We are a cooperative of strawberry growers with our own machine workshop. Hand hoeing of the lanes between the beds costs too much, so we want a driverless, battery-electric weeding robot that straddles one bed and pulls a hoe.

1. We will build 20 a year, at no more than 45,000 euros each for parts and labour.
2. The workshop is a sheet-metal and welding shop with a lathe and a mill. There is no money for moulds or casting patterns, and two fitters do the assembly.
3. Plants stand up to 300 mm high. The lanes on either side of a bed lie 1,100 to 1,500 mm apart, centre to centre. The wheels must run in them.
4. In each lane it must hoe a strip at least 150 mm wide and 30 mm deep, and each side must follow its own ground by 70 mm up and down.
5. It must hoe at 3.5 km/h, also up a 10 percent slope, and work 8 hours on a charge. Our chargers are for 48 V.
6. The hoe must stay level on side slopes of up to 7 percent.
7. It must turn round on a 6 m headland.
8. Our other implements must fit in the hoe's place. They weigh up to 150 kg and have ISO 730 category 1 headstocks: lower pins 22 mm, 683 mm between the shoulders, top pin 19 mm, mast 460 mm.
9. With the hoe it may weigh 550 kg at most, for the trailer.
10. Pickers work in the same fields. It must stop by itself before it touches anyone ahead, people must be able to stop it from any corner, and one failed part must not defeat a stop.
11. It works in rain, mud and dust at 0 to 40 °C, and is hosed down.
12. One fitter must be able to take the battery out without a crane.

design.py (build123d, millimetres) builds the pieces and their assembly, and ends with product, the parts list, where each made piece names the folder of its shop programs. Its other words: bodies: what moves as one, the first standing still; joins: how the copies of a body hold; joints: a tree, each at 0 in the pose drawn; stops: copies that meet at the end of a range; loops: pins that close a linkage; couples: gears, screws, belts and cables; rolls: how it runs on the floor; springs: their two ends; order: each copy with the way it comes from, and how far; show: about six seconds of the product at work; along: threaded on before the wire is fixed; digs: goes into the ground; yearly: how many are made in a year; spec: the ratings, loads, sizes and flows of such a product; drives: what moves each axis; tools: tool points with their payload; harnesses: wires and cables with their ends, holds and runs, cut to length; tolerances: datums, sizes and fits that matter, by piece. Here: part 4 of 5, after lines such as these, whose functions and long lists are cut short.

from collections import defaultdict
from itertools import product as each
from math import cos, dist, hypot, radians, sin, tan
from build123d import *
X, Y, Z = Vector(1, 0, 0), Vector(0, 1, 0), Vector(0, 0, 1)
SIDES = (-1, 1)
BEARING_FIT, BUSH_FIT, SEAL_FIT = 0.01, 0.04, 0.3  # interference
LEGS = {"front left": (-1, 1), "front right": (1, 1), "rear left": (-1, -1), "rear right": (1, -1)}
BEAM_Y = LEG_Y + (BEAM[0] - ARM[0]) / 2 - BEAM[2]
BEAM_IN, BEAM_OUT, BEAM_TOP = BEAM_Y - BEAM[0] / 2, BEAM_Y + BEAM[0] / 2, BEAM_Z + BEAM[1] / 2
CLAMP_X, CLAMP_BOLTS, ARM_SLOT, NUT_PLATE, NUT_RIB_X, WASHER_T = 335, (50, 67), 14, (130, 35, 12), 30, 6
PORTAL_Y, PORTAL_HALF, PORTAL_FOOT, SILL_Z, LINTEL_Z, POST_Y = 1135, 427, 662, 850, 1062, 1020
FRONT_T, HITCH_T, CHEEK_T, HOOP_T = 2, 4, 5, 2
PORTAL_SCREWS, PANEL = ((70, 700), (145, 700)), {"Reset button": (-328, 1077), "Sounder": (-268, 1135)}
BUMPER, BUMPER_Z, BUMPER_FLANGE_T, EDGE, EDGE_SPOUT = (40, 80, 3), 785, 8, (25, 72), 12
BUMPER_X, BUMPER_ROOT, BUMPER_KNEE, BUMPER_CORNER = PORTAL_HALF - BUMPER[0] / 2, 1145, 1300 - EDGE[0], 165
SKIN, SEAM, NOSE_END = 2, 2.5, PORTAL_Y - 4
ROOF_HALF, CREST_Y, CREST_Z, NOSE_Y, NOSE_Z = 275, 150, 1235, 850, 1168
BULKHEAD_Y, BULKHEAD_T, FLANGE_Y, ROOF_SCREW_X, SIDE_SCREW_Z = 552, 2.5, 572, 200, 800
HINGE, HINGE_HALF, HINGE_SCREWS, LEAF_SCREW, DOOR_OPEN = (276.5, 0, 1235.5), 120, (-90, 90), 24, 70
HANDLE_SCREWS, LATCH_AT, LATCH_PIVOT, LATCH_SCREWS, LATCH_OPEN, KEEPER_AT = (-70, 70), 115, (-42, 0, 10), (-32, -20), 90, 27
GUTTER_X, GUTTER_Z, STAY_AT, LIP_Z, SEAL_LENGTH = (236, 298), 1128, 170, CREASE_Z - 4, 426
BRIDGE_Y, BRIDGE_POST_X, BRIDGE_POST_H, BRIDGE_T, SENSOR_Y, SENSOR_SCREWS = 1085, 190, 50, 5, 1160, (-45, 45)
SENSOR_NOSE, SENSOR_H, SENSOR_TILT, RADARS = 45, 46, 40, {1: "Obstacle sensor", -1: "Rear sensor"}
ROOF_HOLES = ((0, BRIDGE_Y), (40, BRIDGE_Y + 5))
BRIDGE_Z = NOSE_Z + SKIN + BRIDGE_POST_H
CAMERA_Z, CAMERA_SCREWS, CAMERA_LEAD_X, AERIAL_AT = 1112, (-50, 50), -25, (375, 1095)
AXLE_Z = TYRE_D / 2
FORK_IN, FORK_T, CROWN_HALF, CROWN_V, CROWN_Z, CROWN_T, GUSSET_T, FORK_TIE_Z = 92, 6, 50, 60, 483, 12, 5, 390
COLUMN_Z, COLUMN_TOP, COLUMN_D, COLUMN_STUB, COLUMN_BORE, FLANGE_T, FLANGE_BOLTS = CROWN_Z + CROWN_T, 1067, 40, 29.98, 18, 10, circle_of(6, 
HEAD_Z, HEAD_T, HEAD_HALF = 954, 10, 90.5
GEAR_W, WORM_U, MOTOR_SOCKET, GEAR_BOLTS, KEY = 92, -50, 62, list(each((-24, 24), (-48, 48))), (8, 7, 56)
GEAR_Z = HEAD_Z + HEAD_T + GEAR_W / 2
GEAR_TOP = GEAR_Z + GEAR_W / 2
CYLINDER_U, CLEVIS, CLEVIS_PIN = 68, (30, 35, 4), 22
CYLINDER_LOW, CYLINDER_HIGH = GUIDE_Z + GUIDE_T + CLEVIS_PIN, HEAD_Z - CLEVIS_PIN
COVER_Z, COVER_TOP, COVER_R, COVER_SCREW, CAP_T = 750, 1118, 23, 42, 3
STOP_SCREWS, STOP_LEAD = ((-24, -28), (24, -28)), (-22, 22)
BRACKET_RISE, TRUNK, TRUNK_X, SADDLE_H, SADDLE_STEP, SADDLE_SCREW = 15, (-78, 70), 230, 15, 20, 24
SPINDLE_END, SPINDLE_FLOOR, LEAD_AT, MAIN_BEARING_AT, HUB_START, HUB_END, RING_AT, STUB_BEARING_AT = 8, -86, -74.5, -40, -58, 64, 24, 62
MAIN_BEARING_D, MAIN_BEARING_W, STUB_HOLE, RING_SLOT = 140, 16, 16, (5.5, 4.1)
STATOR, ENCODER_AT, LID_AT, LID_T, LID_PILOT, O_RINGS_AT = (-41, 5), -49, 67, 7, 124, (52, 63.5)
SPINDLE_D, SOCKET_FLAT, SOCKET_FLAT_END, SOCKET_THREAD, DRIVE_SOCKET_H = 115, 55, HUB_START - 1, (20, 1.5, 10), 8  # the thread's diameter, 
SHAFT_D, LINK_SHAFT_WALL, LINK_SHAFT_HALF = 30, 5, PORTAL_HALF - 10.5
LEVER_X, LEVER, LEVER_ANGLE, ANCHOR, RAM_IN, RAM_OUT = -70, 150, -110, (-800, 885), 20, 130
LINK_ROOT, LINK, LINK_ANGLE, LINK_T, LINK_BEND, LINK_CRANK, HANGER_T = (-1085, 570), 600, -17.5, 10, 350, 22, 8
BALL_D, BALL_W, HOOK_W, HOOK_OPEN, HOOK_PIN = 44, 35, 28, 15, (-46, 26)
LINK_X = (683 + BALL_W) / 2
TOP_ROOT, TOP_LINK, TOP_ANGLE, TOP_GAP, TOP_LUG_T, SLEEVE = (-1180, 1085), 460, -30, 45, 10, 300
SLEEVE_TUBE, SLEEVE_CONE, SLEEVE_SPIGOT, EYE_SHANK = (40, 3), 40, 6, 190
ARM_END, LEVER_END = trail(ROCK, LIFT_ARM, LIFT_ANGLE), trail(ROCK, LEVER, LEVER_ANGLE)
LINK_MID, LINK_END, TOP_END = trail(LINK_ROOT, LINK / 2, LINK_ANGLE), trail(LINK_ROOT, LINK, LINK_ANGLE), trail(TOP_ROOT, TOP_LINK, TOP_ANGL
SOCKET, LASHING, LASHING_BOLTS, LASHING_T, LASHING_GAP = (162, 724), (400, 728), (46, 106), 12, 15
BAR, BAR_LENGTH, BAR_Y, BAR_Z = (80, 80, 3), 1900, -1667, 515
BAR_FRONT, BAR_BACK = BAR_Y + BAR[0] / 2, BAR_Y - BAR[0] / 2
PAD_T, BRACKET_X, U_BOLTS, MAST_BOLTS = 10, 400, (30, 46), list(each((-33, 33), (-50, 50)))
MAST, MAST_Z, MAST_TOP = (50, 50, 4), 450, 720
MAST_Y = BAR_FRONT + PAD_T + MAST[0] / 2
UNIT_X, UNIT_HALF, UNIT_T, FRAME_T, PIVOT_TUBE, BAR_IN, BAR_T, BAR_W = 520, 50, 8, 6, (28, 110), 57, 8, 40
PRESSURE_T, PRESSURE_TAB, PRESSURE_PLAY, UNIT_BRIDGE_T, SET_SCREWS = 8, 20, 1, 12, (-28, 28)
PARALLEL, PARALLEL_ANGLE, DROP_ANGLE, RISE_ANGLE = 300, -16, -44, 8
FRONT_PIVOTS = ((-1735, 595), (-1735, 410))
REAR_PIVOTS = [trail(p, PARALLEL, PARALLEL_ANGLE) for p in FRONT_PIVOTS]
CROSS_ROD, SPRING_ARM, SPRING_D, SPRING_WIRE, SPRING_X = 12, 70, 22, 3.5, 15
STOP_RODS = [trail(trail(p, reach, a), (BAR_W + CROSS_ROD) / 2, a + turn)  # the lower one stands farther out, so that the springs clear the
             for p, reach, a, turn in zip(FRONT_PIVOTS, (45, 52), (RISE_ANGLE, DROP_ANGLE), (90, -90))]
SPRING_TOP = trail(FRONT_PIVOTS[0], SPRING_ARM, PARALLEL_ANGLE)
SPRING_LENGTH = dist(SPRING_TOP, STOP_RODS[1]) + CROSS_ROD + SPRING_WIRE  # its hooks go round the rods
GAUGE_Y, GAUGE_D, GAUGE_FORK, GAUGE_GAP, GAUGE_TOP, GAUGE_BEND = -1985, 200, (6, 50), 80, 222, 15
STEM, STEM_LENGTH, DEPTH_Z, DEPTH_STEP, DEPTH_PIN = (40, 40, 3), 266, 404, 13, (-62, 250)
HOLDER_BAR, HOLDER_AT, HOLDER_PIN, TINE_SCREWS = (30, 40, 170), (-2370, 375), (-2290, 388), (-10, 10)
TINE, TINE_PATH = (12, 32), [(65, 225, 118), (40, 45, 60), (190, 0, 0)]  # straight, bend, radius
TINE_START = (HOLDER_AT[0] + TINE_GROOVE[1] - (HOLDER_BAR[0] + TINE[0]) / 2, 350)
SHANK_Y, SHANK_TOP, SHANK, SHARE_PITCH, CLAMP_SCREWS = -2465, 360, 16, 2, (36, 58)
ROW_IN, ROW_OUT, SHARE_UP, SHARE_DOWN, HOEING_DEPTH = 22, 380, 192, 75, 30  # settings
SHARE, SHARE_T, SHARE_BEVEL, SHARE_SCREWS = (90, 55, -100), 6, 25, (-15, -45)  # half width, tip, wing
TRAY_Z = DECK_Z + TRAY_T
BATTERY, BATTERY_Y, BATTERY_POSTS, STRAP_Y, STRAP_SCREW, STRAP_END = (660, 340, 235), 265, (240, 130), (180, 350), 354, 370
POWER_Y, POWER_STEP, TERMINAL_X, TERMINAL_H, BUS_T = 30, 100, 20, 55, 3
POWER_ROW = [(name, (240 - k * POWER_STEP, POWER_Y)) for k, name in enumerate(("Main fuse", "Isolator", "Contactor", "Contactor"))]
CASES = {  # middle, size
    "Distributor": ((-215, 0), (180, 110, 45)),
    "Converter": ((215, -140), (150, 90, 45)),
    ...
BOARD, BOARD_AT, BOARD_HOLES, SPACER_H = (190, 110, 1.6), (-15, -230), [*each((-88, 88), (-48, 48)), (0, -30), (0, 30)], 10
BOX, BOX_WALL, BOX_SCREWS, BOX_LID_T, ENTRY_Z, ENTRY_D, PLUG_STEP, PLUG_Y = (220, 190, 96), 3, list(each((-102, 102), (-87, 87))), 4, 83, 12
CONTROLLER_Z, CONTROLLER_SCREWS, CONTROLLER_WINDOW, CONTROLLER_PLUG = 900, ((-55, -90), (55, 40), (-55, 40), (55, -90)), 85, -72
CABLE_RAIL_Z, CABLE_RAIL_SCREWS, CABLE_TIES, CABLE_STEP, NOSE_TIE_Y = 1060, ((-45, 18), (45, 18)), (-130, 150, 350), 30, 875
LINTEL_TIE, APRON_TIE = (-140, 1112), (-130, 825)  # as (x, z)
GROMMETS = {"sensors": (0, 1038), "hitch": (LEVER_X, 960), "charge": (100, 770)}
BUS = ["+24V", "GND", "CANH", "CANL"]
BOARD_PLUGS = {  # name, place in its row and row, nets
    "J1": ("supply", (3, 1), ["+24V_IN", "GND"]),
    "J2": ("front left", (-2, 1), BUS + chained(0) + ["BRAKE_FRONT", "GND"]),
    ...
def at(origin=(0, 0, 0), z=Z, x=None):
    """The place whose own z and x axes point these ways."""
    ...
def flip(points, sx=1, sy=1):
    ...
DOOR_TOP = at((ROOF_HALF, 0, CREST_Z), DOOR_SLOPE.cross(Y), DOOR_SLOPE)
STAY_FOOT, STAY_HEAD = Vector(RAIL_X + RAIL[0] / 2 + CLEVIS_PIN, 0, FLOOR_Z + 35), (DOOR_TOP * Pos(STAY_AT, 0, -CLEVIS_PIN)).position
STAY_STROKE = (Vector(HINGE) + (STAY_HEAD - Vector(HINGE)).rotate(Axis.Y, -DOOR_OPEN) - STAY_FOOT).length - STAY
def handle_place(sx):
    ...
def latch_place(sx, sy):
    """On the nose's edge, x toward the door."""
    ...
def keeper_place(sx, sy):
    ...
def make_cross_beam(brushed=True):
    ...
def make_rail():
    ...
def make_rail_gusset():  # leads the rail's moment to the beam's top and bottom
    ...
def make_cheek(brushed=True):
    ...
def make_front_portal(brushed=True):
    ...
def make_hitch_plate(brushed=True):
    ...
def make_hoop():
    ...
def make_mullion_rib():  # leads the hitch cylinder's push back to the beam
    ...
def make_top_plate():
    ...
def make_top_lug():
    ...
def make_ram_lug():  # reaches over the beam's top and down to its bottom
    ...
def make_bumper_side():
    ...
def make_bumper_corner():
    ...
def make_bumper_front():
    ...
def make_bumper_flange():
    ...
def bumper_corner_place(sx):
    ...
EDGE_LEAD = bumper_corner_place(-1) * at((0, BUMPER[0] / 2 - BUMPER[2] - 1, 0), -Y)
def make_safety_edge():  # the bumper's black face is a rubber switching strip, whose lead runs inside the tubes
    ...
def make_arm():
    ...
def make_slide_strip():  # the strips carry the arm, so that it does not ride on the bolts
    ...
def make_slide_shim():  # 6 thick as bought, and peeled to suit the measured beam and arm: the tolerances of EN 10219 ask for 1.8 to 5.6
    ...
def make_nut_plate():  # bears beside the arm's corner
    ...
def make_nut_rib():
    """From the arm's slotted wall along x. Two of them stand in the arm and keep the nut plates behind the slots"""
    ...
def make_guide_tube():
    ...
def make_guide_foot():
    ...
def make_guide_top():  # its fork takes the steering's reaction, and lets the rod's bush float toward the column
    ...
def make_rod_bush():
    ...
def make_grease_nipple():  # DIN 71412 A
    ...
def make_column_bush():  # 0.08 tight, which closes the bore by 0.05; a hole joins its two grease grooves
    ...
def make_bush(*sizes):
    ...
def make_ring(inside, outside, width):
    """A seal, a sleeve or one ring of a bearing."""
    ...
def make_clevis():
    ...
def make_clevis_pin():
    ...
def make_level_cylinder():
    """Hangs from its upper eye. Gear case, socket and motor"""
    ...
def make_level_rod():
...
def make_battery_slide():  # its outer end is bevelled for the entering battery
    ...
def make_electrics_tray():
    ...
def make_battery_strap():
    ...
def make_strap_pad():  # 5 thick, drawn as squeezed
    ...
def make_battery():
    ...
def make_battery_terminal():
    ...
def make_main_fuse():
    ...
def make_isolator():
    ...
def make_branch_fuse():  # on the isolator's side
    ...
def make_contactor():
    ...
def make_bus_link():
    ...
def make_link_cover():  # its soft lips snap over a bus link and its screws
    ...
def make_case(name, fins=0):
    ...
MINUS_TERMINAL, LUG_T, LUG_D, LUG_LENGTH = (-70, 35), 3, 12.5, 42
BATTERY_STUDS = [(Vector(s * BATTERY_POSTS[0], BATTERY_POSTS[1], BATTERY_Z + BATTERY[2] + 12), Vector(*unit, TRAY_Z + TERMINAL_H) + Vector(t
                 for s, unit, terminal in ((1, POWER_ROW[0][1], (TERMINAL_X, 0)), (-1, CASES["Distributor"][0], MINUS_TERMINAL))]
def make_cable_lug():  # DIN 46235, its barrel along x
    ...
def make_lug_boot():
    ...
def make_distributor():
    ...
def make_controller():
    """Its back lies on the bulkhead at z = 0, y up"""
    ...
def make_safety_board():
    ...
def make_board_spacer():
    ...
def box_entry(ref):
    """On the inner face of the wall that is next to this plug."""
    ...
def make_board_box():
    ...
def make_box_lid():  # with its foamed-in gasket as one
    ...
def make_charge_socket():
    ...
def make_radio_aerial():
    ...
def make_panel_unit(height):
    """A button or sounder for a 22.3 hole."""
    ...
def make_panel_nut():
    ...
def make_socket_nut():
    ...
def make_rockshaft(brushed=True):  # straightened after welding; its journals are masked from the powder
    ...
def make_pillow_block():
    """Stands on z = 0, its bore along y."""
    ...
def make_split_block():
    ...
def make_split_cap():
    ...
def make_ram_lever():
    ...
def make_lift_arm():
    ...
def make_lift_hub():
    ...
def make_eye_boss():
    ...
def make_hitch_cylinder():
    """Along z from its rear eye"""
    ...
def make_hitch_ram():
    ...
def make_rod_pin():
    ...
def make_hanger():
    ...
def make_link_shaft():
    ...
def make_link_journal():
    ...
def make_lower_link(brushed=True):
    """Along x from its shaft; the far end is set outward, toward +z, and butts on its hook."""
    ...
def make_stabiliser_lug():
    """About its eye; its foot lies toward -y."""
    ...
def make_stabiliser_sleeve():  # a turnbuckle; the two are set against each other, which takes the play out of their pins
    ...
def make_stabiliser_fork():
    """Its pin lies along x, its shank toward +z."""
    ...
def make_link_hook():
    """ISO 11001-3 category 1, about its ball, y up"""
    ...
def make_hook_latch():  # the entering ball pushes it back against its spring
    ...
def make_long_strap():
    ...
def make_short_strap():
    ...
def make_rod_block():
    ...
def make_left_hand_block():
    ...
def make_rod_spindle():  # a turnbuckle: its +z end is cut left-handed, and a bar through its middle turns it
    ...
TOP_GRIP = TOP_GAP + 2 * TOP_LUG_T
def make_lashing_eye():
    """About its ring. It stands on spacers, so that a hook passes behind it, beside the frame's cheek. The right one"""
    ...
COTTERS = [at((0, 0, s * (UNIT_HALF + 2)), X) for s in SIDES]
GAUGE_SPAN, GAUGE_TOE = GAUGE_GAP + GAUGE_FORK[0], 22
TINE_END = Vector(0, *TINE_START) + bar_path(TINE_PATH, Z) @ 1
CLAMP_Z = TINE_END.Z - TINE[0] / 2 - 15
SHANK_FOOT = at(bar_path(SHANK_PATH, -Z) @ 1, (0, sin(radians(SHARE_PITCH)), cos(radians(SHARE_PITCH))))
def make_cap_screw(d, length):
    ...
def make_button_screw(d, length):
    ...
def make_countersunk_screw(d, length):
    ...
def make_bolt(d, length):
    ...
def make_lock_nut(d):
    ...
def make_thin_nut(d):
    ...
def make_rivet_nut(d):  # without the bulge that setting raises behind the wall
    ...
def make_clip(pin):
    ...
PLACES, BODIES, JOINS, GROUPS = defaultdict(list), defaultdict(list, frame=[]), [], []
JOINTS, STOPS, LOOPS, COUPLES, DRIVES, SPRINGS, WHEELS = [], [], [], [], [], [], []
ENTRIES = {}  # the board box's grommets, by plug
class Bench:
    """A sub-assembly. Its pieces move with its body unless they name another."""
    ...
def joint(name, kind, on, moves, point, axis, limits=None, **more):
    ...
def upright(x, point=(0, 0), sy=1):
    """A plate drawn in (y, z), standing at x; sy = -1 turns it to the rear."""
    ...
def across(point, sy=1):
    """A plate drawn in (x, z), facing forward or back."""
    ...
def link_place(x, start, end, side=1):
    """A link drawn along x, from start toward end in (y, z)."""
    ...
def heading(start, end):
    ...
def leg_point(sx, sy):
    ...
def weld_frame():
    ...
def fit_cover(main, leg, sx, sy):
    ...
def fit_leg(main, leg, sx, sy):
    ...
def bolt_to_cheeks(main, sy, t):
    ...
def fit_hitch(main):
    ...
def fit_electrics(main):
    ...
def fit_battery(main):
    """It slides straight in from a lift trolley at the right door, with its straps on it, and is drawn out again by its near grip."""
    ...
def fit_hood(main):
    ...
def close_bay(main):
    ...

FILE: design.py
def fit_door(main, side, sx):
    turn, body, tube, slider = at(x=X * sx), f"{side} door", f"{side} stay", f"{side} stay rod"
    foot, head = flip([STAY_FOOT, STAY_HEAD], sx)
    b = Bench(f"{side} door assembly", body)
    top = b.put("Door top", turn)
    skin = b.put(f"Door side {side}", at(), -Z, weld=top)
    b.fix("Door clevis", [turn * DOOR_TOP * at((STAY_AT, 0, 0), -Z)], weld=top)
    b.fix("Handle", [handle_place(sx) * Pos(0, 0, SKIN)])
    b.fix("Button screw M5x12", [handle_place(sx) * at((s, 0, 0), -Z) for s in HANDLE_SCREWS])
    b.fix("Latch keeper", [keeper_place(sx, sy) * Pos(0, 0, SKIN) for sy in SIDES])
    b.fix("Button screw M4x8", [keeper_place(sx, sy) * at(z=-Z) for sy in SIDES])
    b.unit([("Hinge leaf", turn * Pos(HINGE), "frame"), ("Hinge flap", turn * Pos(HINGE))], -X * sx)
    b.fix("Button screw M5x8", [turn * DOOR_TOP * Pos(LEAF_SCREW, y, SKIN) for y in HINGE_SCREWS])
    stay = b.unit([("Stay tube", at(foot, head - foot), tube), ("Stay rod", at(foot, head - foot), slider)], -Z)
    b.pin("Clevis pin", 10, CLEVIS[0], head, Y, clip=-Z)
    main.mount(b, X * sx, 200)
    main.fix("Button screw M5x8", [turn * Pos(ROOF_HALF - LEAF_SCREW, y, CREST_Z + SKIN) for y in HINGE_SCREWS])
    main.pin("Clevis pin", 10, CLEVIS[0], foot, Y, clip=-Z)
    latches = {f"{end} {side} latch": latch_place(sx, sy) for end, sy in (("front", 1), ("rear", -1))}
    for name, place in latches.items():
        latch = main.unit([("Latch base", place), ("Latch lever", place, name)], place.z_axis.direction)
        main.fix("Button screw M4x8", [place * at((x, 0, -SKIN), -Z) for x in LATCH_SCREWS])
        joint(name, "hinge", "frame", name, (place * Pos(LATCH_PIVOT)).position, -place.y_axis.direction, [0, LATCH_OPEN], holds_by=latch)
        STOPS.extend({"joint": name, "at": angle, "between": latch} for angle in (0, LATCH_OPEN))
    unlatched, seal = dict.fromkeys(latches, LATCH_OPEN), f"Door seal-{len(PLACES['Door top'])}"
    joint(body, "hinge", "frame", body, flip([HINGE], sx)[0], -Y * sx, [0, DOOR_OPEN], holds_by=stay, after=unlatched)
    joint(tube, "hinge", "frame", tube, foot, Y)
    joint(slider, "slide", tube, slider, foot, (head - foot).normalized(), [0, STAY_STROKE], holds_by=stay, after=unlatched)
    LOOPS.append({"between": [slider, body], "at": head, "axis": Y})
    for name, end in ((body, DOOR_OPEN), (slider, STAY_STROKE)):
        STOPS.extend([{"joint": name, "at": 0, "between": [skin, seal]}, {"joint": name, "at": end, "between": stay}])


def fit_bumper(main):
    b, y = Bench("bumper"), BUMPER_KNEE + BUMPER_CORNER
    front = b.put("Bumper front", at((0, y, BUMPER_Z)))
    for sx in SIDES:
        corner = b.put("Bumper corner", bumper_corner_place(sx), X * sx, weld=front)
        side = b.put("Bumper side", at((sx * BUMPER_X, (BUMPER_ROOT + BUMPER_KNEE) / 2, BUMPER_Z), -Z * sx, Y), -Y, weld=corner)
        b.put("Bumper flange", upright(sx * (PORTAL_HALF + BUMPER_FLANGE_T / 2)), X * sx, weld=side)
    b.put("Safety edge", at(), -EDGE_LEAD.z_axis.direction, glue=front)
    main.fix("Portal grommet", [at((-BUMPER_X, PORTAL_Y, BUMPER_Z), Y)], 10)
    main.fix("Button screw M8x20", [at((x, PORTAL_Y + FRONT_T, z), Y) for x, z in PORTAL_SCREWS])
    main.fix("Lock nut M8", [at((x, PORTAL_Y, z), -Y) for x, z in PORTAL_SCREWS])
    main.mount(b, Y, 240)
    bolt_to_cheeks(main, 1, BUMPER_FLANGE_T)


def weld_pivots(b, x, plates, pivots):
    return [b.put("Pivot tube", upright(x, pivot), X, 120, weld=plates) for pivot in pivots]


def press_bushes(b, x, tubes, pivots):
    for tube, pivot in zip(tubes, pivots):
        b.fix("Pivot bush", [at((x + s * PIVOT_TUBE[1] / 2, *pivot), X * s) for s in SIDES], press=tube)


def build_hoe_frame(side, x):
    body, wheel = f"{side} hoe frame", f"{side} gauge wheel"
    b = Bench(f"{side} tool frame", body)
    plates = [b.put("Frame plate", upright(x - UNIT_HALF + FRAME_T / 2, REAR_PIVOTS[1]))]
    guides = [b.put("Stem guide", at((x, GAUGE_Y, DEPTH_Z + s * 42)), X, weld=plates) for s in SIDES]
    plates.append(b.put("Frame plate", upright(x + UNIT_HALF - FRAME_T / 2, REAR_PIVOTS[1]), X, weld=guides))
    b.put("Tine bar", at((x, *HOLDER_AT)), -Y, weld=plates)
    press_bushes(b, x, weld_pivots(b, x, plates, REAR_PIVOTS), REAR_PIVOTS)

    gauge, axle = Bench(f"{side} gauge", body), at((x, GAUGE_Y, GAUGE_D / 2), X)
    stem = gauge.put("Gauge stem", at((x, GAUGE_Y, GAUGE_TOP + STEM_LENGTH / 2)))
    gauge.put("Gauge fork", at((x - GAUGE_SPAN / 2, GAUGE_Y, GAUGE_D / 2 - GAUGE_TOE), Z, -Y), -Z, weld=stem)
    _, tyre = gauge.unit([("Gauge sleeve", axle), ("Gauge wheel", axle, wheel)], -Z, 130)
    gauge.fix("Bolt M12x110", [axle * Pos(0, 0, GAUGE_GAP / 2 + GAUGE_FORK[0])], 115)
    gauge.fix("Lock nut M12", [axle * at((0, 0, -GAUGE_GAP / 2 - GAUGE_FORK[0]), -Z)])
    b.mount(gauge, -Z, 200)
    place = upright(x, (GAUGE_Y, DEPTH_Z))
    pin = b.fix("Depth pin", [place], 120)  # sets the gauge in one of seven holes, which is no joint here
    b.fix("Pin grip", [place * Pos(0, 0, DEPTH_PIN[1])], 80, glue=pin)
    b.fix("Spring cotter", [place * hole for hole in COTTERS], snap=pin)
    joint(wheel, "hinge", body, wheel, axle.position, -X)
    WHEELS.append([wheel, tyre])

    share, foot = Bench(f"{side} share assembly", f"{side} share"), Pos(x, SHANK_Y, SHANK_TOP) * SHANK_FOOT * Pos(0, 0, -SHANK / 2 - SHARE_T)
    shank = share.put("Shank", at((x, SHANK_Y, SHANK_TOP)))
    share.put("Share", foot, -Z)
    share.fix("Countersunk screw M6x20", [foot * at((0, y, 0), -Z) for y in SHARE_SCREWS])
    b.put("Tine", at((x, *TINE_START)), [Z * 50, Y * 96, Z * 250])
    place = at((x, *HOLDER_PIN), Z - Y, -Y - Z)
    pin = b.put("Holder pin", place, -X, 120, clamp=plates[0])
    b.put("Pin bow", place, [place.z_axis.direction * 40, X * 150], clamp=pin)
    clamp = b.put("Shank clamp", at((x, SHANK_Y, CLAMP_Z)), -Z)
    b.fix("Bolt M8x25", [at((x, TINE_START[0] - TINE[0] / 2, HOLDER_AT[1] + z), -Y) for z in TINE_SCREWS], 30)
    b.fix("Bolt M8x25", [at((x, SHANK_Y + y, TINE_END.Z + TINE[0] / 2)) for y in CLAMP_SCREWS], 30)
    b.mount(share, -Z, 120)
    bolt = b.pinch(10, 25, at((x, SHANK_Y - SHANK / 2 - 25, CLAMP_Z), -Y), 11)
    joint(f"{side} share depth", "slide", body, share.body, (x, SHANK_Y, CLAMP_Z), -Z, [-SHARE_UP, SHARE_DOWN], holds_by=[bolt, shank], comes_out=True)
    STOPS.append({"joint": f"{side} share depth", "at": -SHARE_UP, "between": [shank, clamp]})
    return b


def build_hoe_unit(side, x):
    b, frame = Bench(f"{side} hoe unit", f"{side} hoe bracket"), f"{side} hoe frame"
    plates = [b.put("Unit plate", upright(x - UNIT_HALF + UNIT_T / 2, (BAR_Y, BAR_Z)))]
    bridge = b.put("Unit bridge", across((x, BAR_FRONT + PRESSURE_T + PRESSURE_PLAY + UNIT_BRIDGE_T / 2, BAR_Z)), X, weld=plates)
    plates.append(b.put("Unit plate", upright(x + UNIT_HALF - UNIT_T / 2, (BAR_Y, BAR_Z)), X, weld=bridge))
    rods = [b.put("Cross rod", upright(x, spot), X, 140, weld=plates) for spot in STOP_RODS]
    press_bushes(b, x, weld_pivots(b, x, plates, FRONT_PIVOTS), FRONT_PIVOTS)
    ends = (RISE_ANGLE - PARALLEL_ANGLE, DROP_ANGLE - PARALLEL_ANGLE)
    for level, front, rear, stop, end in zip(("upper", "lower"), FRONT_PIVOTS, REAR_PIVOTS, rods, ends):
        link, way = Bench(f"{side} {level} link weldment", f"{side} {level} hoe link"), heading(front, rear)
        web = link.put("Link web", at(Vector(x, *front) + way * 140, X.cross(way), way))
        bars = [link.put("Link bar", link_place(x + s * (BAR_IN + BAR_T / 2), front, rear), X * s, weld=web) for s in SIDES]
        if level == "upper":
            link.put("Cross rod", upright(x, SPRING_TOP), X, 140, weld=bars)
        b.mount(link, way, 100)
        b.pin("Pivot pin", 16, 2 * (BAR_IN + BAR_T), (x, *front), -X, link.body)
        STOPS.append({"joint": f"{side} parallelogram", "at": end, "between": [bars[0], stop]})
    up = heading(STOP_RODS[1], SPRING_TOP)
    for s in SIDES:
        start = Vector(x + s * SPRING_X, *STOP_RODS[1]) - up * (CROSS_ROD + SPRING_WIRE) / 2
        SPRINGS.append({"copy": b.put("Hoe spring", at(start, up, X.cross(up)), X.cross(up), 30), "from": [b.body, start], "to": [f"{side} upper hoe link", start + up * SPRING_LENGTH]})
    b.mount(build_hoe_frame(side, x), -Y, 200)
    for level, rear in zip(("upper", "lower"), REAR_PIVOTS):
        b.pin("Pivot pin", 16, 2 * (BAR_IN + BAR_T), (x, *rear), -X, f"{side} {level} hoe link")
    b.put("Pressure plate", across((x, BAR_FRONT + PRESSURE_T / 2, BAR_Z)), [-Y * 40, X * 150])
    joint(f"{side} parallelogram", "hinge", b.body, f"{side} upper hoe link", (x, *FRONT_PIVOTS[0]), -X, sorted(ends))
    joint(frame, "hinge", f"{side} upper hoe link", frame, (x, *REAR_PIVOTS[0]), -X)
    joint(f"{side} lower hoe link", "hinge", b.body, f"{side} lower hoe link", (x, *FRONT_PIVOTS[1]), -X)
    LOOPS.append({"between": [f"{side} lower hoe link", frame], "at": (x, *REAR_PIVOTS[1]), "axis": X})
    return b


def build_hitch_bracket(side, sx):
    b = Bench(f"{side} hitch bracket", "toolbar")
    pad = b.put("Hitch pad", across((sx * BRACKET_X, BAR_FRONT + PAD_T / 2, BAR_Z)))
    cheek = b.put("Hitch cheek", upright(sx * BRACKET_X, LINK_END), Y, weld=pad)
    pin = b.fix("Hitch pin", [at((sx * (BRACKET_X - 6), *LINK_END), -X * sx, Z)], weld=cheek)
    b.fix("Hitch ball", [at((sx * LINK_X, *LINK_END), -X * sx)], 60)
    b.fix("Linch pin", [at((sx * (LINK_X - BALL_W / 2 - 5.5), *LINK_END), Z, -X * sx)], 40, clamp=pin)
    return b


def fit_hoe(main):
    joint("toolbar", "hinge", "lower links", "toolbar", (0, *LINK_END), -X)
    joint("top link", "hinge", "frame", "top link", (0, *TOP_ROOT), -X)
    LOOPS.append({"between": ["top link", "toolbar"], "at": (0, *TOP_END), "axis": X})
    mast = Bench("headstock", "toolbar")
    post = mast.put("Mast", at((0, MAST_Y, (MAST_Z + MAST_TOP) / 2)))
    mast.put("Mast pad", across((0, BAR_FRONT + PAD_T / 2, BAR_Z)), -Y, weld=post)
    cap = mast.put("Mast cap", at((0, MAST_Y, MAST_TOP + PAD_T / 2)), Z, weld=post)
    for sx in SIDES:
        mast.put("Mast cheek", upright(sx * (TOP_GAP + TOP_LUG_T) / 2, TOP_END), Z, weld=cap)
    b = Bench("hoe", "toolbar")
    bar = b.put("Toolbar", at((0, BAR_Y, BAR_Z)))
    b.mount(mast, Y)
    clamp = across((0, BAR_BACK - PAD_T / 2, BAR_Z), -1)
    b.fix("Mast clamp", [clamp])
    b.fix("Bolt M10x100", [clamp * Pos(*spot, PAD_T / 2) for spot in MAST_BOLTS], 105)
    for side, sx in zip(("left", "right"), SIDES):
        b.mount(unit := build_hoe_unit(side, sx * UNIT_X), X * sx, 530)
        for z in SET_SCREWS:
            b.pinch(12, 30, at((sx * UNIT_X, BAR_FRONT + PRESSURE_T + 30, BAR_Z + z), Y), 30 - PRESSURE_PLAY - UNIT_BRIDGE_T, unit.body)
        pad = f"Pressure plate-{len(PLACES['Pressure plate'])}"
        joint(f"{side} row spacing", "slide", "toolbar", unit.body, (sx * UNIT_X, BAR_Y, BAR_Z), X * sx, [-ROW_IN, ROW_OUT], holds_by=[pad, bar], comes_out=True)
        STOPS.append({"joint": f"{side} row spacing", "at": -ROW_IN, "between": ["Unit plate-2", "Hitch pad-1"] if sx < 0 else ["Unit plate-3", "Hitch pad-2"]})
        b.fix("Bar plug", [at((sx * BAR_LENGTH / 2, BAR_Y, BAR_Z), X * sx)], press=bar)
        b.mount(build_hitch_bracket(side, sx), Y, 100)
        for x in (sx * BRACKET_X + i * U_BOLTS[0] for i in SIDES):
            b.put("U-bolt", at((x, BAR_FRONT + 30, BAR_Z + U_BOLTS[1])), -Y, 120)
            b.fix("Lock nut M12", [at((x, BAR_FRONT + PAD_T, BAR_Z + j * U_BOLTS[1]), Y) for j in SIDES])
    ahead = heading(LINK_END, LINK_ROOT)
    main.mount(b, [X.cross(ahead) * 42, -Y * 300])  # the whole hoe drops into the hooks
    main.aside({f"Hook latch-{k}": ahead * HOOK_OPEN for k in (1, 2)})

    b, way = Bench("top link assembly", "top link"), heading(TOP_ROOT, TOP_END)
    middle, hanging = Vector(0, *TOP_ROOT) + way * TOP_LINK / 2, X.cross(way)
    sleeve = b.put("Top sleeve", at(middle, way, hanging))  # turning it sets the hoe's pitch, which is no joint here
    b.fix("Tommy bar", [at(middle, hanging)], 50, weld=sleeve)
    for piece, s in zip(("Left-hand end", "Sleeve end"), SIDES):
        b.fix(piece, [at(middle + way * s * (SLEEVE / 2 - SLEEVE_CONE), way * s)], weld=sleeve)
    for end, s, piece, nut in ((TOP_ROOT, -1, "Left-hand eye", "Left-hand nut"), (TOP_END, 1, "Top eye", "Thin nut M20")):
        eye = Bench(f"top link eye {'rear' if s > 0 else 'front'}", "top link")
        eye.put(piece, at((0, *end), way * -s, X))
        eye.put(nut, at(middle + way * s * SLEEVE / 2, way * s), way * -s, 130)
        b.mount(eye, way * s, 120)
    main.mount(b, -hanging - Y * 0.5, 90)
    for end, body in ((TOP_ROOT, "frame"), (TOP_END, "toolbar")):
        pin = main.fix("Top pin", [at((-TOP_GRIP / 2, *end), -X, Z)], TOP_GRIP + 20, body)
        main.fix("Linch pin", [at((TOP_GRIP / 2 + 6, end[0], end[1] - 1.5), Z, X)], 50, body, clamp=pin)


ROBOT = Bench("robot")
ROBOT.mount(weld_frame())
fit_hitch(ROBOT)
fit_bumper(ROBOT)
for leg_name, signs in LEGS.items():
    fit_leg(ROBOT, leg_name, *signs)
fit_electrics(ROBOT)
for leg_name, signs in LEGS.items():
    fit_cover(ROBOT, leg_name, *signs)
fit_hood(ROBOT)
fit_battery(ROBOT)
close_bay(ROBOT)
fit_hoe(ROBOT)


# 48 V, 75 A: battery, fuse, isolator, two contactors and distributor by bus links; from there 4 mm2 to each leg's controller and 2.5 mm2 to the hitch cylinder.
# Each controller drives its leg through one sealed plug, with 40 A contacts for the six phases: wheel motor 17 A (34 A for seconds), steering motor 10 A,
# both brakes, both motor encoders, column encoder and levelling cylinder 3.2 A. Every plug on the pack's voltage is rated for 60 V or more.
# The motor encoders are absolute and talk RS-485. Each pair in a motor cable is twisted and screened, and the screens end on the plugs' shells.
# 24 V, 7.3 A of the converter's 12.5: it is fed from the isolator through a 10 A fuse, and supplies the safety board. Five plug-in fuses there part the load:
# computer 1.7 A; logic of controllers, radars, radio, hitch and sounder 1.9 A; front brakes 1.6 A; rear brakes 1.6 A (3 A each); stop chains and coils 0.5 A (2 A).
# Stop: two chains of opposite poles pass the four buttons, the radio, both radars and the bumper's safety edge. Each holds one force-guided relay, and through it
# one contactor in the 48 V and one relay in the brakes' 24 V, so either chain alone cuts the drives and closes all eight spring brakes.
# Start: only the start key of the radio remote brings the relays back, and only while both contactors and both brake relays show that they had opened.
# The reset button on the hitch plate silences the sounder, and can make nothing live.
# Speed: 1.1 m/s only forward, where the front radar stops the robot from 1.5 m ahead of the bumper. Sideways, backward and to dock it creeps at 0.15 m/s, and stops in 17 mm.

HARNESSES = []
FEED_LENGTHS = {"power": (410, 475, 605, 845, 300), "signals": (440, 440, 395, 415, 280)}  # by leg, and from the rail to the front controllers
IN_BOX, IN_BOX_SUPPLY, BAY_WIRED = 84, 75, "Lug boot-4"
COLOURS = ["red", "black", "white", "blue", "brown", "green", "yellow", "grey", "pink", "violet"]
WHEEL_AMPS, STEER_AMPS, LEVEL_AMPS, BRAKE_AMPS = 17, 10, 3.2, 0.4


def end(on, by, point, out, row=X, **more):
    return {"on": on, "by": by, "at": point, "out": out, "row": row, **more}


def on_board(ref):
    return {"board": "Safety board-1", "ref": ref, "keyed": "labelled", "fitted_in_place": True}


def on_lug(unit, k):
    lug = PLACES["Cable lug"][k - 1]
    return end(unit, "ring M8", (lug * Pos(LUG_LENGTH, 0, LUG_D / 2)).position, lug.x_axis.direction, Z, drawn=f"Cable lug-{k}")


def on_power(unit, point, out, **more):
    """A sealed DTP plug."""
    return end(unit, "Deutsch 2", point, out, amps=25, mm2=4, keyed="labelled", **more)


def outside(ref, far):
    return (Pos(*BOARD_AT, TRAY_Z) * box_entry(ref) * Pos(0, 0, far)).position


def entry(ref):
    return {ref: {"by": ENTRIES[ref], "at": outside(ref, BOX_WALL / 2), "along": Y}}


def on_case(name, u, v, height=None):
    (x, y), size = CASES[name]
    return Vector(x + u, y + v, TRAY_Z + (height or size[2]))


def cable(kind, d, start, finish, cores, first=1):
    """cores: (net, amps) or (net, amps, size); the first end's pins count on from first."""
    return {"kind": kind, "d": d, "from": start, "to": finish,
            "cores": [[net, str(first + k), str(k + 1), " ".join([COLOURS[k], *size]), amps] for k, (net, amps, *size) in enumerate(cores)]}


def board_cores(ref, amps):
    nets = BOARD_PLUGS[ref][2]
    return [(net, amps if k < 2 else 2 * BRAKE_AMPS if k >= 8 and "BRAKE" in nets[8] else 0.05) for k, net in enumerate(nets)]


def lead(name, a, b, way, kind, d, cores, holds=None):
    HARNESSES.append({"name": name, "after": BAY_WIRED, "ends": {"a": a, "b": b}, "holds": holds or {}, "runs": [["a", *way, "b"]], "cables": [cable(kind, d, "a", "b", cores)]})


def board_lead(name, ref, b, way, kind, d, amps, holds=None):
    lead(name, on_board(ref), b, [IN_BOX_SUPPLY if ref == "J1" else IN_BOX, ref, *way], kind, d, board_cores(ref, amps), entry(ref) | (holds or {}))


def wire(name, a, b, way, net, size, amps, **more):
    HARNESSES.append({"name": name, "ends": {"a": a, "b": b}, "runs": [["a", *way, "b"]], "wires": [[net, "a.1", "b.1", size, amps]], **more})


def grommet(name, sy):
    x, z = GROMMETS[name]
    return {"by": f"Bulkhead grommet-{list(GROMMETS).index(name) + (1 if sy > 0 else 2)}", "at": (-sy * x, sy * (BULKHEAD_Y + BULKHEAD_T / 2), z), "along": Y}


def rail_ties(lane, d, ys):
    return {f"tie {k}": {"tie": "Cable rail-1", "at": (lane * CABLE_STEP, y, CABLE_RAIL_Z - d / 2 - 0.2), "along": Y} for k, y in enumerate(ys, 1)}


def portal_tie(number, sy, spot, d):
    return {"tie": f"Tie mount-{number}", "at": (spot[0], sy * (PORTAL_Y - 7.2 - d / 2), spot[1]), "along": X}


def motor_cores(name, amps, size):
    return [*[(f"{name}_{phase}", amps, size) for phase in "UVW"], *[(f"{name}_BRAKE{pole}", BRAKE_AMPS, "0.25 mm2") for pole in "+-"],
            *[(f"{name}_{line}", 0.05, "0.25 mm2") for line in ("5V", "0V", "DATA+", "DATA-")]]

def wire_leg(k, leg, sx, sy):
    point, out, on = leg_point(sx, sy), X * sx, Y * sy
    under, cups = HEAD_Z - SADDLE_H, point(LEAD_AT, 0, AXLE_Z + SOCKET_FLAT - SOCKET_THREAD[2])
    HARNESSES.append({
        "name": f"{leg} motor tails", "after": f"Drive stator-{k}",
        "ends": {"motor": end(f"Drive stator-{k}", "lead", point(STATOR[0], 0, AXLE_Z + 34), -out, Y),
                 "socket": end(f"Drive socket-{k}", "solder", cups, -Z, Y, pins={str(n): cups + spot for n, spot in enumerate(each((-4, 0, 4), repeat=2), 1)})},
        "runs": [["motor", 95, point(-60, 26, AXLE_Z + 24), "socket"]],
        "wires": [[net, f"motor.{n}", f"socket.{n}", f"{size} PTFE {colour}", amps] for n, ((net, amps, size), colour) in enumerate(zip(motor_cores("WHEEL", WHEEL_AMPS, "2.5 mm2"), COLOURS), 1)]})
    HARNESSES.append({
        "name": f"{leg} leg", "after": "Cable rail-1",
        "ends": {"plug": end(f"Controller-{k}", "heavy-duty 32", (sx * TRUNK_X, sy * (BULKHEAD_Y + BULKHEAD_T + 45), CONTROLLER_Z + CONTROLLER_PLUG), on, amps=40, fitted_in_place=True),
                 "wheel": end(f"Drive socket-{k}", "M23 9", point(LEAD_AT, 0, AXLE_Z + SOCKET_FLAT + DRIVE_SOCKET_H), Z, Y, fitted_in_place=True),
                 "steering": end(f"Steering motor-{k}", "M17 9", point(WORM_U, -80, GEAR_Z + MOTOR_SOCKET), on, fitted_in_place=True),
                 "level": end(f"Level cylinder-{k}", "Deutsch 6", point(CYLINDER_U, 24, CYLINDER_HIGH - 40), on),
                 "angle": end(f"Column encoder-{k}", "M8 4", point(0, 29, GEAR_TOP + 8), on, keyed="labelled"),
                 "stop": end(f"Stop box-{k}", "M8 4", point(*STOP_LEAD, COVER_TOP + CAP_T), -Z, exit=on, keyed="labelled")},
        "holds": {"knee": {"tie": f"Fork leg-{2 * k - (sx > 0)}", "at": point(4.7 - FORK_IN, 0, FORK_TIE_Z), "along": Z},
                  "crown": {"by": f"Crown grip-{k}", "at": point(0, 0, CROWN_Z + CROWN_T / 2), "along": Z},
                  "top": {"by": f"Column grommet-{k}", "at": point(0, 0, GEAR_TOP + BRACKET_RISE + SKIN / 2), "along": Z},
                  "head": {"by": f"Saddle clamp-{k}", "at": point(*TRUNK, under), "along": -out},
                  "wheel head": {"by": f"Saddle clamp-{k}", "at": point(*TRUNK, under - SADDLE_STEP), "along": -out}},
        "runs": [["wheel", 65, "knee", 145, point(-44, 0, 437), "crown", 585, "top", 318, point(0, 38, 1110), point(-8, 76, 1060), point(-14, 76, 975), "wheel head"],
                 ["wheel head", 680, Vector(sx * 300, sy * 1015, 892), Vector(sx * 175, sy * 900, 850), Vector(sx * 205, sy * 740, 825), "plug"],
                 ["steering", 260, point(-42, 40, 1076), point(-30, 72, 1040), point(-28, 70, 975), "head"],
                 ["level", 175, point(55, 70, 903), point(0, 70, under - 6), "head"],
                 ["angle", 196, point(2, 78, 1040), point(-2, 70, 975), "head"],
                 ["stop", 225, point(-22, 66, 1098), point(-20, 84, 1050), point(-18, 84, 975), "head"],
                 ["head", 670, Vector(sx * 300, sy * 1010, 915), Vector(sx * 195, sy * 900, 870), Vector(sx * 222, sy * 740, 835), "plug"]],
        "cables": [cable("3x2.5+3x2x0.25 screened robot cable", 9, "plug", "wheel", motor_cores("WHEEL", WHEEL_AMPS, "2.5 mm2")),
                   cable("3x1.5+3x2x0.25 screened robot cable", 7.5, "plug", "steering", motor_cores("STEER", STEER_AMPS, "1.5 mm2"), 10),
                   cable("5x0.5 robot cable", 5.5, "plug", "level", [("LEVEL+", LEVEL_AMPS), ("LEVEL-", LEVEL_AMPS), ("LEVEL_5V", 0.05), ("LEVEL_0V", 0.05), ("LEVEL_POSITION", 0.01)], 19),
                   cable("2x2x0.25 screened robot cable", 4.5, "plug", "angle", [(net, 0.05) for net in BUS], 24),
                   cable("4x0.25 robot cable", 4.5, "plug", "stop", [(f"STOP_{chain}_{way}", 0.05) for chain in "AB" for way in ("IN", "OUT")], 28)]})
    ref = next(ref for ref, (name, *_) in BOARD_PLUGS.items() if name == leg)
    outlet = on_case("Distributor", -10 + 20 * sx, 35) if sy > 0 else on_case("Distributor", -50 + 20 * sx, -32)
    power, signal = (Vector(sx * (TRUNK_X + u), sy * (BULKHEAD_Y + BULKHEAD_T - 10), CONTROLLER_Z + CONTROLLER_WINDOW) for u in (25, -25))
    ways, holds = {}, {}
    for name, start, socket, lane, d in (("power", [outlet + Z * 90], power, 2 * sx, 10), ("signals", [], signal, sx, 8)):
        first, last = FEED_LENGTHS[name][k - 1], FEED_LENGTHS[name][-1]
        ways[name] = [first, *start, "tie 1", 200, "tie 2", last] if sy > 0 else [first, *start, socket + Y * 110]
        holds[name] = rail_ties(lane, d, CABLE_TIES[1:] if sy > 0 else ())
    lead(f"{leg} power", on_power("Distributor-1", outlet, Z), on_power(f"Controller-{k}", power, -on), ways["power"], "2x4 cable", 10, [("+48V", 22), ("0V", 22)], holds["power"])
    board_lead(f"{leg} signals", ref, end(f"Controller-{k}", "Deutsch 12", signal, -on, keyed="labelled"), ways["signals"], "10x0.34 screened cable", 8, 0.3, holds["signals"])


def wire_body():
    for (post, stud), (name, k, s, unit, net, colour) in zip(BATTERY_STUDS, (("plus", 1, 1, "Main fuse-1", "BATTERY+", "red"), ("minus", 3, -1, "Distributor-1", "0V", "black"))):
        wire(f"battery {name}", on_lug("Battery-1", k), on_lug(unit, k + 1),
             [355, post + Vector(s * 20, -95, -15), stud + Vector(s * 80, 0, 70)], net, f"35 mm2 flex {colour}", 75, after="Battery-1")
    wire("converter plus", end("Branch fuse-1", "spade 6.3", (POWER_ROW[1][1][0] + 19, POWER_Y - 48, TRAY_Z + 25), -Y), end("Converter-1", "ferrule", on_case("Converter", -35, 45, 25), Y), [70], "+48V_AUX", "1.5 mm2 flex red", 4.2)
    wire("converter minus", end("Distributor-1", "spade 6.3", on_case("Distributor", 90, -40, 15), X, Y), end("Converter-1", "ferrule", on_case("Converter", -60, 45, 25), Y),
         [310, Vector(0, -45, TRAY_Z + 3), Vector(130, -50, TRAY_Z + 12)], "0V", "1.5 mm2 flex black", 4.2)
    board_lead("24 V supply", "J1", end("Converter-1", "Deutsch 2", on_case("Converter", -55, 20), Z), [185, Vector(90, -80, TRAY_Z + 105)], "2x1.5 cable", 7, 7.3)
    for k, ref in enumerate(("J7", "J8"), 1):
        board_lead(f"contactor {k} coil", ref, end(f"Contactor-{k}", "lead", (POWER_ROW[k + 1][1][0], POWER_Y - 28, TRAY_Z + 35), -Y), [155], "4x0.34 cable", 5, 0.2)
    board_lead("computer", "J9", end("Computer-1", "M12 4", on_case("Computer", -65, 50), Z, keyed="labelled"), [220, Vector(85, -385, TRAY_Z + 135)], "4x0.5 screened cable", 5.5, 1.7)
    board_lead("radio", "J6", end("Radio receiver-1", "M12 12", on_case("Radio receiver", -32, -40, 20), -Y), [270, Vector(-160, -415, TRAY_Z + 45)], "10x0.25 screened cable", 7.5, 0.1)
    HARNESSES.append({"name": "receiver", "after": BAY_WIRED,
                      "ends": {"a": end("Satellite receiver-1", "M12 5", on_case("Satellite receiver", 20, -20), Z), "b": end("Computer-1", "M12 5", on_case("Computer", -65, -50), Z)},
                      "runs": [["a", 180, on_case("Satellite receiver", 80, -10, 140), "b"]], "cables": [{"kind": "USB cable", "d": 4, "from": "a", "to": "b", "amps": 0.5}]})
    outlet = on_case("Distributor", 20, -32)
    HARNESSES.append({
        "name": "hitch", "after": BAY_WIRED,
        "ends": {"cylinder": end("Hitch cylinder-1", "lead", (PLACES["Hitch cylinder"][0] * Pos(0, 72, 30)).position, heading(LEVER_END, ANCHOR)),
                 "power": on_power("Distributor-1", outlet, Z, fitted_in_place=True), "bus": on_board("J10")},
        "holds": {"wall": grommet("hitch", -1)} | entry("J10"),
        "runs": [["cylinder", 315, "wall"], ["wall", 655, Vector(-130, -250, 930), outlet + Z * 80, "power"], ["wall", 320, "J10", IN_BOX, "bus"]],
        "cables": [cable("2x2.5 robot cable", 7.5, "power", "cylinder", [("+48V", 10), ("0V", 10)]), cable("4x0.25 screened robot cable", 5, "cylinder", "bus", board_cores("J10", 0.05), 3)]})
    x = GROMMETS["charge"][0]
    lead("charging", end("Charge socket-1", "lead", (SOCKET[0], -PORTAL_Y - HITCH_T + 28, SOCKET[1]), Y), on_power("Battery-1", (x, BATTERY_Y - BATTERY[1] / 2, 900), -Y, fitted_in_place=True),
         [240, Vector(130, -1020, 790), "beam", 392, "wall", 665, Vector(x, -340, 810), Vector(x, -100, 890)], "2x4 cable", 10, [("CHARGE+", 20), ("CHARGE-", 20)],
         {"beam": {"tie": "Tie mount-1", "at": (x, -BEAM_Y, BEAM_TOP + 12.2), "along": Y}, "wall": grommet("charge", -1)})
    board_lead("safety edge", "J13", end("Safety edge-1", "lead", EDGE_LEAD.position, EDGE_LEAD.z_axis.direction, Z),
               [440, "tie 1", 200, "tie 2", 260, "wall", 425, "beam", 270, "apron", 325, "portal", 280, Vector(-BUMPER_X, BUMPER_KNEE, BUMPER_Z)], "4x0.25 cable", 5, 0.05,
               rail_ties(-0.5, 5, CABLE_TIES[1:]) | {"wall": grommet("hitch", 1) | {"by": "Edge grommet-1"}, "beam": {"tie": "Tie mount-2", "at": (0, BEAM_Y, BEAM_TOP + 9.7), "along": Y},
                                                     "apron": portal_tie(6, 1, APRON_TIE, 5), "portal": {"by": "Portal grommet-1", "at": (-BUMPER_X, PORTAL_Y + FRONT_T / 2, BUMPER_Z), "along": Y}})


def wire_sensors(name, k, sy, ref, lengths):
    ends = {"antenna": end(f"Antenna-{k}", "SMA", (0, sy * BRIDGE_Y, BRIDGE_Z + BRIDGE_T - 16), -Z),
            "radar": end(f"{RADARS[sy]}-1", "lead", (sy * ROOF_HOLES[1][0], sy * (SENSOR_Y - 35), BRIDGE_Z - 12), -Y * sy),
            "antenna in": end("Satellite receiver-1", "SMA", on_case("Satellite receiver", -35, 20 * sy), Z, keyed="labelled"), "radar in": on_board(ref)}
    holds = {"roof": {"tie": f"Tie mount-{k + 2}", "at": (0, sy * NOSE_TIE_Y, NOSE_Z - 13.8), "along": Y}, "wall": grommet("sensors", sy)} | entry(ref)
    runs = [["antenna", 290, Vector(0, sy * BRIDGE_Y, 1150), Vector(0, sy * 1020, 1110), "roof"], {"via": ["roof", 360, "wall"], "cover": "ties"},
            ["radar", 315, Vector(sy * ROOF_HOLES[1][0], sy * ROOF_HOLES[1][1], 1160), Vector(sy * 35, sy * 1020, 1115), "roof"]]
    cables = [{"kind": "coax", "d": 5, "from": "antenna", "to": "antenna in"}, cable("8x0.25 screened cable", 6.5, "radar in", "radar", board_cores(ref, 0.2))]
    if sy > 0:
        ends |= {"camera": end("Row camera-1", "M12 8", (CAMERA_LEAD_X, PORTAL_Y + FRONT_T, CAMERA_Z), -Y),
                 "camera in": end("Computer-1", "M12 8", on_case("Computer", 45, 50), Z, keyed="labelled", fitted_in_place=True)}
        holds |= rail_ties(0, 12, CABLE_TIES[::-1])
        runs += [["camera", 240, "roof"], {"via": ["wall", 210, "tie 1", 200, "tie 2", 280, "tie 3"], "cover": "ties"},
                 ["tie 3", 480, ends["camera in"]["at"] + Vector(0, 25, 130), "camera in"]]
        cables += [{"kind": "Cat6", "d": 5.5, "from": "camera", "to": "camera in", "amps": 0.2}]
    else:
        stud = PLACES["Radio aerial"][0] * Pos(0, 0, -10)
        ends |= {key: end(f"{piece}-1", "M8 3", (x, 32 - PORTAL_Y - HITCH_T, z), Y, keyed="labelled") for key, (piece, (x, z)) in zip(("reset", "sounder"), PANEL.items())}
        ends |= {"aerial": end("Radio aerial-1", "SMA", stud.position, -stud.z_axis.direction, Y), "panel in": on_board("J14"),
                 "aerial in": end("Radio receiver-1", "SMA", on_case("Radio receiver", 30, -28), Z, keyed="labelled")}
        holds |= {"lintel": portal_tie(5, sy, LINTEL_TIE, 7.6)} | entry("J14")
        runs += [["reset", 230, "lintel"], ["sounder", 165, "lintel"], ["aerial", 315, Vector(-310, -1050, 1020), "lintel"], ["lintel", 335, "roof"],
                 ["wall", 385, "J14", IN_BOX, "panel in"], ["wall", 490, on_case("Radio receiver", 70, -70, 190), "aerial in"]]
        cores = board_cores("J14", 0.05)
        cables += [{"kind": "coax", "d": 2.8, "from": "aerial", "to": "aerial in"}, cable("2x0.25 cable", 4, "panel in", "reset", cores[:2]), cable("2x0.25 cable", 4, "panel in", "sounder", cores[2:], 3)]
    runs += [["tie 3" if sy > 0 else "wall", lengths[0], ends["antenna in"]["at"] + Vector(0, 25 * sy, 130), "antenna in"], ["tie 2" if sy > 0 else "wall", lengths[1], ref, IN_BOX, "radar in"]]
    HARNESSES.append({"name": f"{name} sensors", "after": BAY_WIRED, "ends": ends, "holds": holds, "runs": runs, "cables": cables})


for number, (leg_name, signs) in enumerate(LEGS.items(), 1):
    wire_leg(number, leg_name, *signs)
wire_body()
wire_sensors("front", 1, 1, "J11", (455, 435))
wire_sensors("rear", 2, -1, "J12", (335, 385))


def copies(piece, shape):
    return [place * shape for place in PLACES[piece]]


if __name__ == "__main__":
    assembly = Compound(children=[
        *copies("Cross beam", make_cross_beam()),  # Cross beam
        *copies("Rail", make_rail()),  # Rail
        *copies("Ram lug", make_ram_lug()),  # Ram lug
        *copies("Mullion rib", make_mullion_rib()),  # Mullion rib
        *copies("Rail gusset", make_rail_gusset()),  # Rail gusset
        *copies("Cheek", make_cheek()),  # Cheek
        *copies("Front portal", make_front_portal()),  # Front portal
        *copies("Hoop", make_hoop()),  # Hoop
        *copies("Hitch plate", make_hitch_plate()),  # Hitch plate
        *copies("Top lug", make_top_lug()),  # Top lug
        *copies("Clevis", make_clevis()),  # Clevis
        *copies("Rivet nut M6", make_rivet_nut(6)),  # Rivet nut M6
        *copies("Charge socket", make_charge_socket()),  # Charge socket
        *copies("Socket nut", make_socket_nut()),  # Socket nut
        *copies("Reset button", make_panel_unit(11)),  # Reset button
        *copies("Panel nut", make_panel_nut()),  # Panel nut
        *copies("Sounder", make_panel_unit(16)),  # Sounder
        *copies("Top plate", make_top_plate()),  # Top plate
        *copies("Hitch cylinder", make_hitch_cylinder()),  # Hitch cylinder
        *copies("Hitch ram", make_hitch_ram()),  # Hitch ram
        *copies("Rod pin", make_rod_pin()),  # Rod pin
        *copies("Clip 12", make_clip(16)),  # Clip 12
        *copies("Rockshaft", make_rockshaft()),  # Rockshaft
        *copies("Ram lever", make_ram_lever()),  # Ram lever
        *copies("Shaft collar", make_ring(SHAFT_D, 54, 15)),  # Shaft collar
        *copies("Pillow block", make_pillow_block()),  # Pillow block
        *copies("Lift arm", make_lift_arm()),  # Lift arm
        *copies("Lift hub", make_lift_hub()),  # Lift hub
        *copies("Eye boss", make_eye_boss()),  # Eye boss
        *copies("Split block", make_split_block()),  # Split block
        *copies("Split cap", make_split_cap()),  # Split cap
        *copies("Bolt M10x60", make_bolt(10, 60)),  # Bolt M10x60
        *copies("Bolt M10x30", make_bolt(10, 30)),  # Bolt M10x30
        *copies("Lock nut M10", make_lock_nut(10)),  # Lock nut M10
        *copies("Link shaft", make_link_shaft()),  # Link shaft
        *copies("Link journal", make_link_journal()),  # Link journal
        *copies("Lower link", make_lower_link()),  # Lower link
        *copies("Stabiliser lug", make_stabiliser_lug()),  # Stabiliser lug
        *copies("Stabiliser sleeve", make_stabiliser_sleeve()),  # Stabiliser sleeve
        *copies("Stabiliser fork", make_stabiliser_fork()),  # Stabiliser fork
        *copies("Stabiliser nut", make_thin_nut(16)),  # Stabiliser nut
        *copies("Link hook", make_link_hook()),  # Link hook
        *copies("Hook latch", make_hook_latch()),  # Hook latch
        *copies("Hanger", make_hanger()),  # Hanger
        *copies("Hanger bush", make_bush(20, 25 + BUSH_FIT, HANGER_T, 30, 2)),  # Hanger bush
        *copies("Bolt M10x25", make_bolt(10, 25)),  # Bolt M10x25
        *copies("Lashing eye", make_lashing_eye()),  # Lashing eye
        *copies("Lashing spacer", make_ring(10.5, 25, LASHING_GAP)),  # Lashing spacer
        *copies("Bolt M10x45", make_bolt(10, 45)),  # Bolt M10x45
        *copies("Button screw M8x20", make_button_screw(8, 20)),  # Button screw M8x20
        *copies("Lock nut M8", make_lock_nut(8)),  # Lock nut M8
        *copies("Rod spindle", make_rod_spindle()),  # Rod spindle
        *copies("Rod block", make_rod_block()),  # Rod block
        *copies("Long strap", make_long_strap()),  # Long strap
        *copies("Thin nut M16", make_thin_nut(16)),  # Thin nut M16
        *copies("Short strap", make_short_strap()),  # Short strap
        *copies("Left-hand block", make_left_hand_block()),  # Left-hand block
        *copies("Left-hand nut M16", make_thin_nut(16)),  # Left-hand nut M16
        *copies("Bolt M8x50", make_bolt(8, 50)),  # Bolt M8x50
        *copies("Bumper front", make_bumper_front()),  # Bumper front
        *copies("Bumper corner", make_bumper_corner()),  # Bumper corner
        *copies("Bumper side", make_bumper_side()),  # Bumper side
        *copies("Bumper flange", make_bumper_flange()),  # Bumper flange
        *copies("Safety edge", make_safety_edge()),  # Safety edge
        *copies("Portal grommet", make_grommet(5, ENTRY_D, FRONT_T)),  # Portal grommet
        *copies("Entry grommet", make_grommet(6.5, ENTRY_D, BOX_WALL)),  # Entry grommet
        *copies("Wide grommet", make_grommet(8, ENTRY_D, BOX_WALL)),  # Wide grommet
        *copies("Guide tube", make_guide_tube()),  # Guide tube
        *copies("Arm", make_arm()),  # Arm
        *copies("Guide foot", make_guide_foot()),  # Guide foot
        *copies("Guide top", make_guide_top()),  # Guide top
        *copies("Column bush", make_column_bush()),  # Column bush
        *copies("Column wiper", make_ring(COLUMN_D, 50 + SEAL_FIT, 5)),  # Column wiper
        *copies("Grease nipple", make_grease_nipple()),  # Grease nipple
        *copies("Rod bush", make_rod_bush()),  # Rod bush
        *copies("Slide strip", make_slide_strip()),  # Slide strip
        *copies("Slide shim", make_slide_shim()),  # Slide shim
        *copies("Fork crown", make_fork_crown()),  # Fork crown
        *copies("Fork leg", make_fork_leg()),  # Fork leg
        *copies("Fork gusset", make_fork_gusset()),  # Fork gusset
        *copies("Column", make_column()),  # Column
        *copies("Column flange", make_column_flange()),  # Column flange
        *copies("Crown grip", make_ring(9, 16.5, CROWN_T)),  # Crown grip
        *copies("Cap screw M8x20", make_cap_screw(8, 20)),  # Cap screw M8x20
        *copies("Head plate left", make_head_plate_left()),  # Head plate left
        *copies("Torque rod", make_torque_rod()),  # Torque rod
        *copies("Bearing housing", make_bearing_housing()),  # Bearing housing
        *copies("Taper bearing cone", make_ring(35, 49.9, 18)),  # Taper bearing cone
        *copies("Taper bearing cup", make_ring(50, 62, 18)),  # Taper bearing cup
        *copies("Column seal", make_ring(COLUMN_D, 62 + SEAL_FIT, 6)),  # Column seal
        *copies("Countersunk screw M6x20", make_countersunk_screw(6, 20)),  # Countersunk screw M6x20
        *copies("Saddle clamp", make_saddle_clamp()),  # Saddle clamp
        *copies("Cap screw M6x20", make_cap_screw(6, 20)),  # Cap screw M6x20
        *copies("Locknut", make_locknut()),  # Locknut
        *copies("Key", make_key()),  # Key
        *copies("Worm case", make_worm_case()),  # Worm case
        *copies("Worm wheel", make_worm_wheel()),  # Worm wheel
        *copies("Steering motor", make_steering_motor()),  # Steering motor
        *copies("Steering brake", make_steering_brake()),  # Steering brake
        *copies("Steering rotor", make_steering_rotor()),  # Steering rotor
        *copies("Column encoder", make_column_encoder()),  # Column encoder
        *copies("Encoder ring", make_encoder_ring()),  # Encoder ring
        *copies("Cable bracket", make_cable_bracket()),  # Cable bracket
        *copies("Column grommet", make_grommet(9, 14, SKIN)),  # Column grommet
        *copies("Cap screw M8x110", make_cap_screw(8, 110)),  # Cap screw M8x110
        *copies("Level cylinder", make_level_cylinder()),  # Level cylinder
        *copies("Level rod", make_level_rod()),  # Level rod
        *copies("Clevis pin", make_clevis_pin()),  # Clevis pin
        *copies("Clip 8", make_clip(10)),  # Clip 8
        *copies("Spindle", make_spindle()),  # Spindle
        *copies("Hub seal", make_ring(SPINDLE_D, 145 + SEAL_FIT, 12)),  # Hub seal
        *copies("Hub snap ring", make_hub_snap_ring()),  # Hub snap ring
        *copies("Bearing sleeve", make_bearing_sleeve()),  # Bearing sleeve
        *copies("Main bearing inner", make_ring(110, 124.9, MAIN_BEARING_W)),  # Main bearing inner
        *copies("Main bearing outer", make_ring(125, MAIN_BEARING_D, MAIN_BEARING_W)),  # Main bearing outer
        *copies("Drive stator", make_drive_stator()),  # Drive stator
        *copies("Drive encoder", make_drive_encoder()),  # Drive encoder
        *copies("Drive brake", make_drive_brake()),  # Drive brake
        *copies("Drive rotor", make_drive_rotor()),  # Drive rotor
        *copies("Countersunk screw M5x16", make_countersunk_screw(5, 16)),  # Countersunk screw M5x16
        *copies("Drive socket", make_drive_socket()),  # Drive socket
        *copies("Socket O-ring", make_socket_o_ring()),  # Socket O-ring
        *copies("Hub carrier", make_hub_carrier()),  # Hub carrier
        *copies("Hub sun", make_hub_sun()),  # Hub sun
        *copies("Hub", make_hub()),  # Hub
        *copies("Hub ring", make_hub_ring()),  # Hub ring
        *copies("Dowel 4x10", make_dowel(4, 10)),  # Dowel 4x10
        *copies("Hub cover", make_hub_cover()),  # Hub cover
        *copies("Stub bearing inner", make_ring(20, 28.6, 14)),  # Stub bearing inner
        *copies("Stub bearing outer", make_ring(28.7, 47, 14)),  # Stub bearing outer
        *copies("Stub axle", make_stub_axle()),  # Stub axle
        *copies("Stub seal", make_ring(28, 47 + SEAL_FIT, 7)),  # Stub seal
        *copies("Hub O-ring", make_o_ring(132)),  # Hub O-ring
        *copies("Cover O-ring", make_o_ring(LID_PILOT)),  # Cover O-ring
        *copies("Cap screw M5x20", make_cap_screw(5, 20)),  # Cap screw M5x20
        *copies("Cap screw M5x16", make_cap_screw(5, 16)),  # Cap screw M5x16
        *copies("Rim", make_rim()),  # Rim
        *copies("Tyre", make_tyre()),  # Tyre
        *copies("Tyre valve", make_tyre_valve()),  # Tyre valve
        *copies("Button screw M6x12", make_button_screw(6, 12)),  # Button screw M6x12
        *copies("Lock nut M6", make_lock_nut(6)),  # Lock nut M6
        *copies("Cap screw M8x16", make_cap_screw(8, 16)),  # Cap screw M8x16
        *copies("Button screw M8x10", make_button_screw(8, 10)),  # Button screw M8x10
        *copies("Nut plate", make_nut_plate()),  # Nut plate
        *copies("Nut rib", make_nut_rib()),  # Nut rib
        *copies("Clamp washer", make_ring(13, 30, WASHER_T)),  # Clamp washer
        *copies("Bolt M12x25", make_bolt(12, 25)),  # Bolt M12x25
        *copies("Head plate right", make_head_plate_right()),  # Head plate right
        *copies("Electrics tray", make_electrics_tray()),  # Electrics tray
        *copies("Rivet nut M5", make_rivet_nut(5)),  # Rivet nut M5
        *copies("Main fuse", make_main_fuse()),  # Main fuse
        *copies("Isolator", make_isolator()),  # Isolator
        *copies("Branch fuse", make_branch_fuse()),  # Branch fuse
        *copies("Contactor", make_contactor()),  # Contactor
        *copies("Distributor", make_distributor()),  # Distributor
        *copies("Converter", make_case("Converter", fins=7)),  # Converter
        *copies("Computer", make_case("Computer", fins=15)),  # Computer
        *copies("Satellite receiver", make_case("Satellite receiver")),  # Satellite receiver
        *copies("Radio receiver", make_case("Radio receiver")),  # Radio receiver
        *copies("Bus link", make_bus_link()),  # Bus link
        *copies("Link cover", make_link_cover()),  # Link cover
        *copies("Button screw M8x12", make_button_screw(8, 12)),  # Button screw M8x12
        *copies("Board spacer", make_board_spacer()),  # Board spacer
        *copies("Safety board", make_safety_board()),  # Safety board
        *copies("Board box", make_board_box()),  # Board box
        *copies("Box lid", make_box_lid()),  # Box lid
        *copies("Cap screw M3x6", make_cap_screw(3, 6)),  # Cap screw M3x6
        *copies("Cap screw M6x16", make_cap_screw(6, 16)),  # Cap screw M6x16
        *copies("Bulkhead", make_bulkhead()),  # Bulkhead
        *copies("Controller", make_controller()),  # Controller
        *copies("Button screw M5x12", make_button_screw(5, 12)),  # Button screw M5x12
        *copies("Bulkhead grommet", make_grommet(12, 25, BULKHEAD_T)),  # Bulkhead grommet
        *copies("Edge grommet", make_grommet(5, 25, BULKHEAD_T)),  # Edge grommet
        *copies("Blind grommet", make_grommet(0, 25, BULKHEAD_T)),  # Blind grommet
        *copies("Bulkhead seal", make_bulkhead_seal()),  # Bulkhead seal
        *copies("Radio aerial", make_radio_aerial()),  # Radio aerial
        *copies("Battery tray", make_battery_tray()),  # Battery tray
        *copies("Tray post", make_tray_post()),  # Tray post
        *copies("Battery slide", make_battery_slide()),  # Battery slide
        *copies("Button screw M6x60", make_button_screw(6, 60)),  # Button screw M6x60
        *copies("Battery", make_battery()),  # Battery
        *copies("Battery terminal", make_battery_terminal()),  # Battery terminal
        *copies("Battery strap", make_battery_strap()),  # Battery strap
        *copies("Strap pad", make_strap_pad()),  # Strap pad
        *copies("Cable lug", make_cable_lug()),  # Cable lug
        *copies("Lug boot", make_lug_boot()),  # Lug boot
        *copies("Cable rail", make_cable_rail()),  # Cable rail
        *copies("Tie mount", make_tie_mount()),  # Tie mount
        *copies("Leg cover left", make_leg_cover_left()),  # Leg cover left
        *copies("Leg cap", make_leg_cap()),  # Leg cap
        *copies("Stop box", make_stop_box()),  # Stop box
        *copies("Stop lid", make_stop_lid()),  # Stop lid
        *copies("Stop button", make_stop_button()),  # Stop button
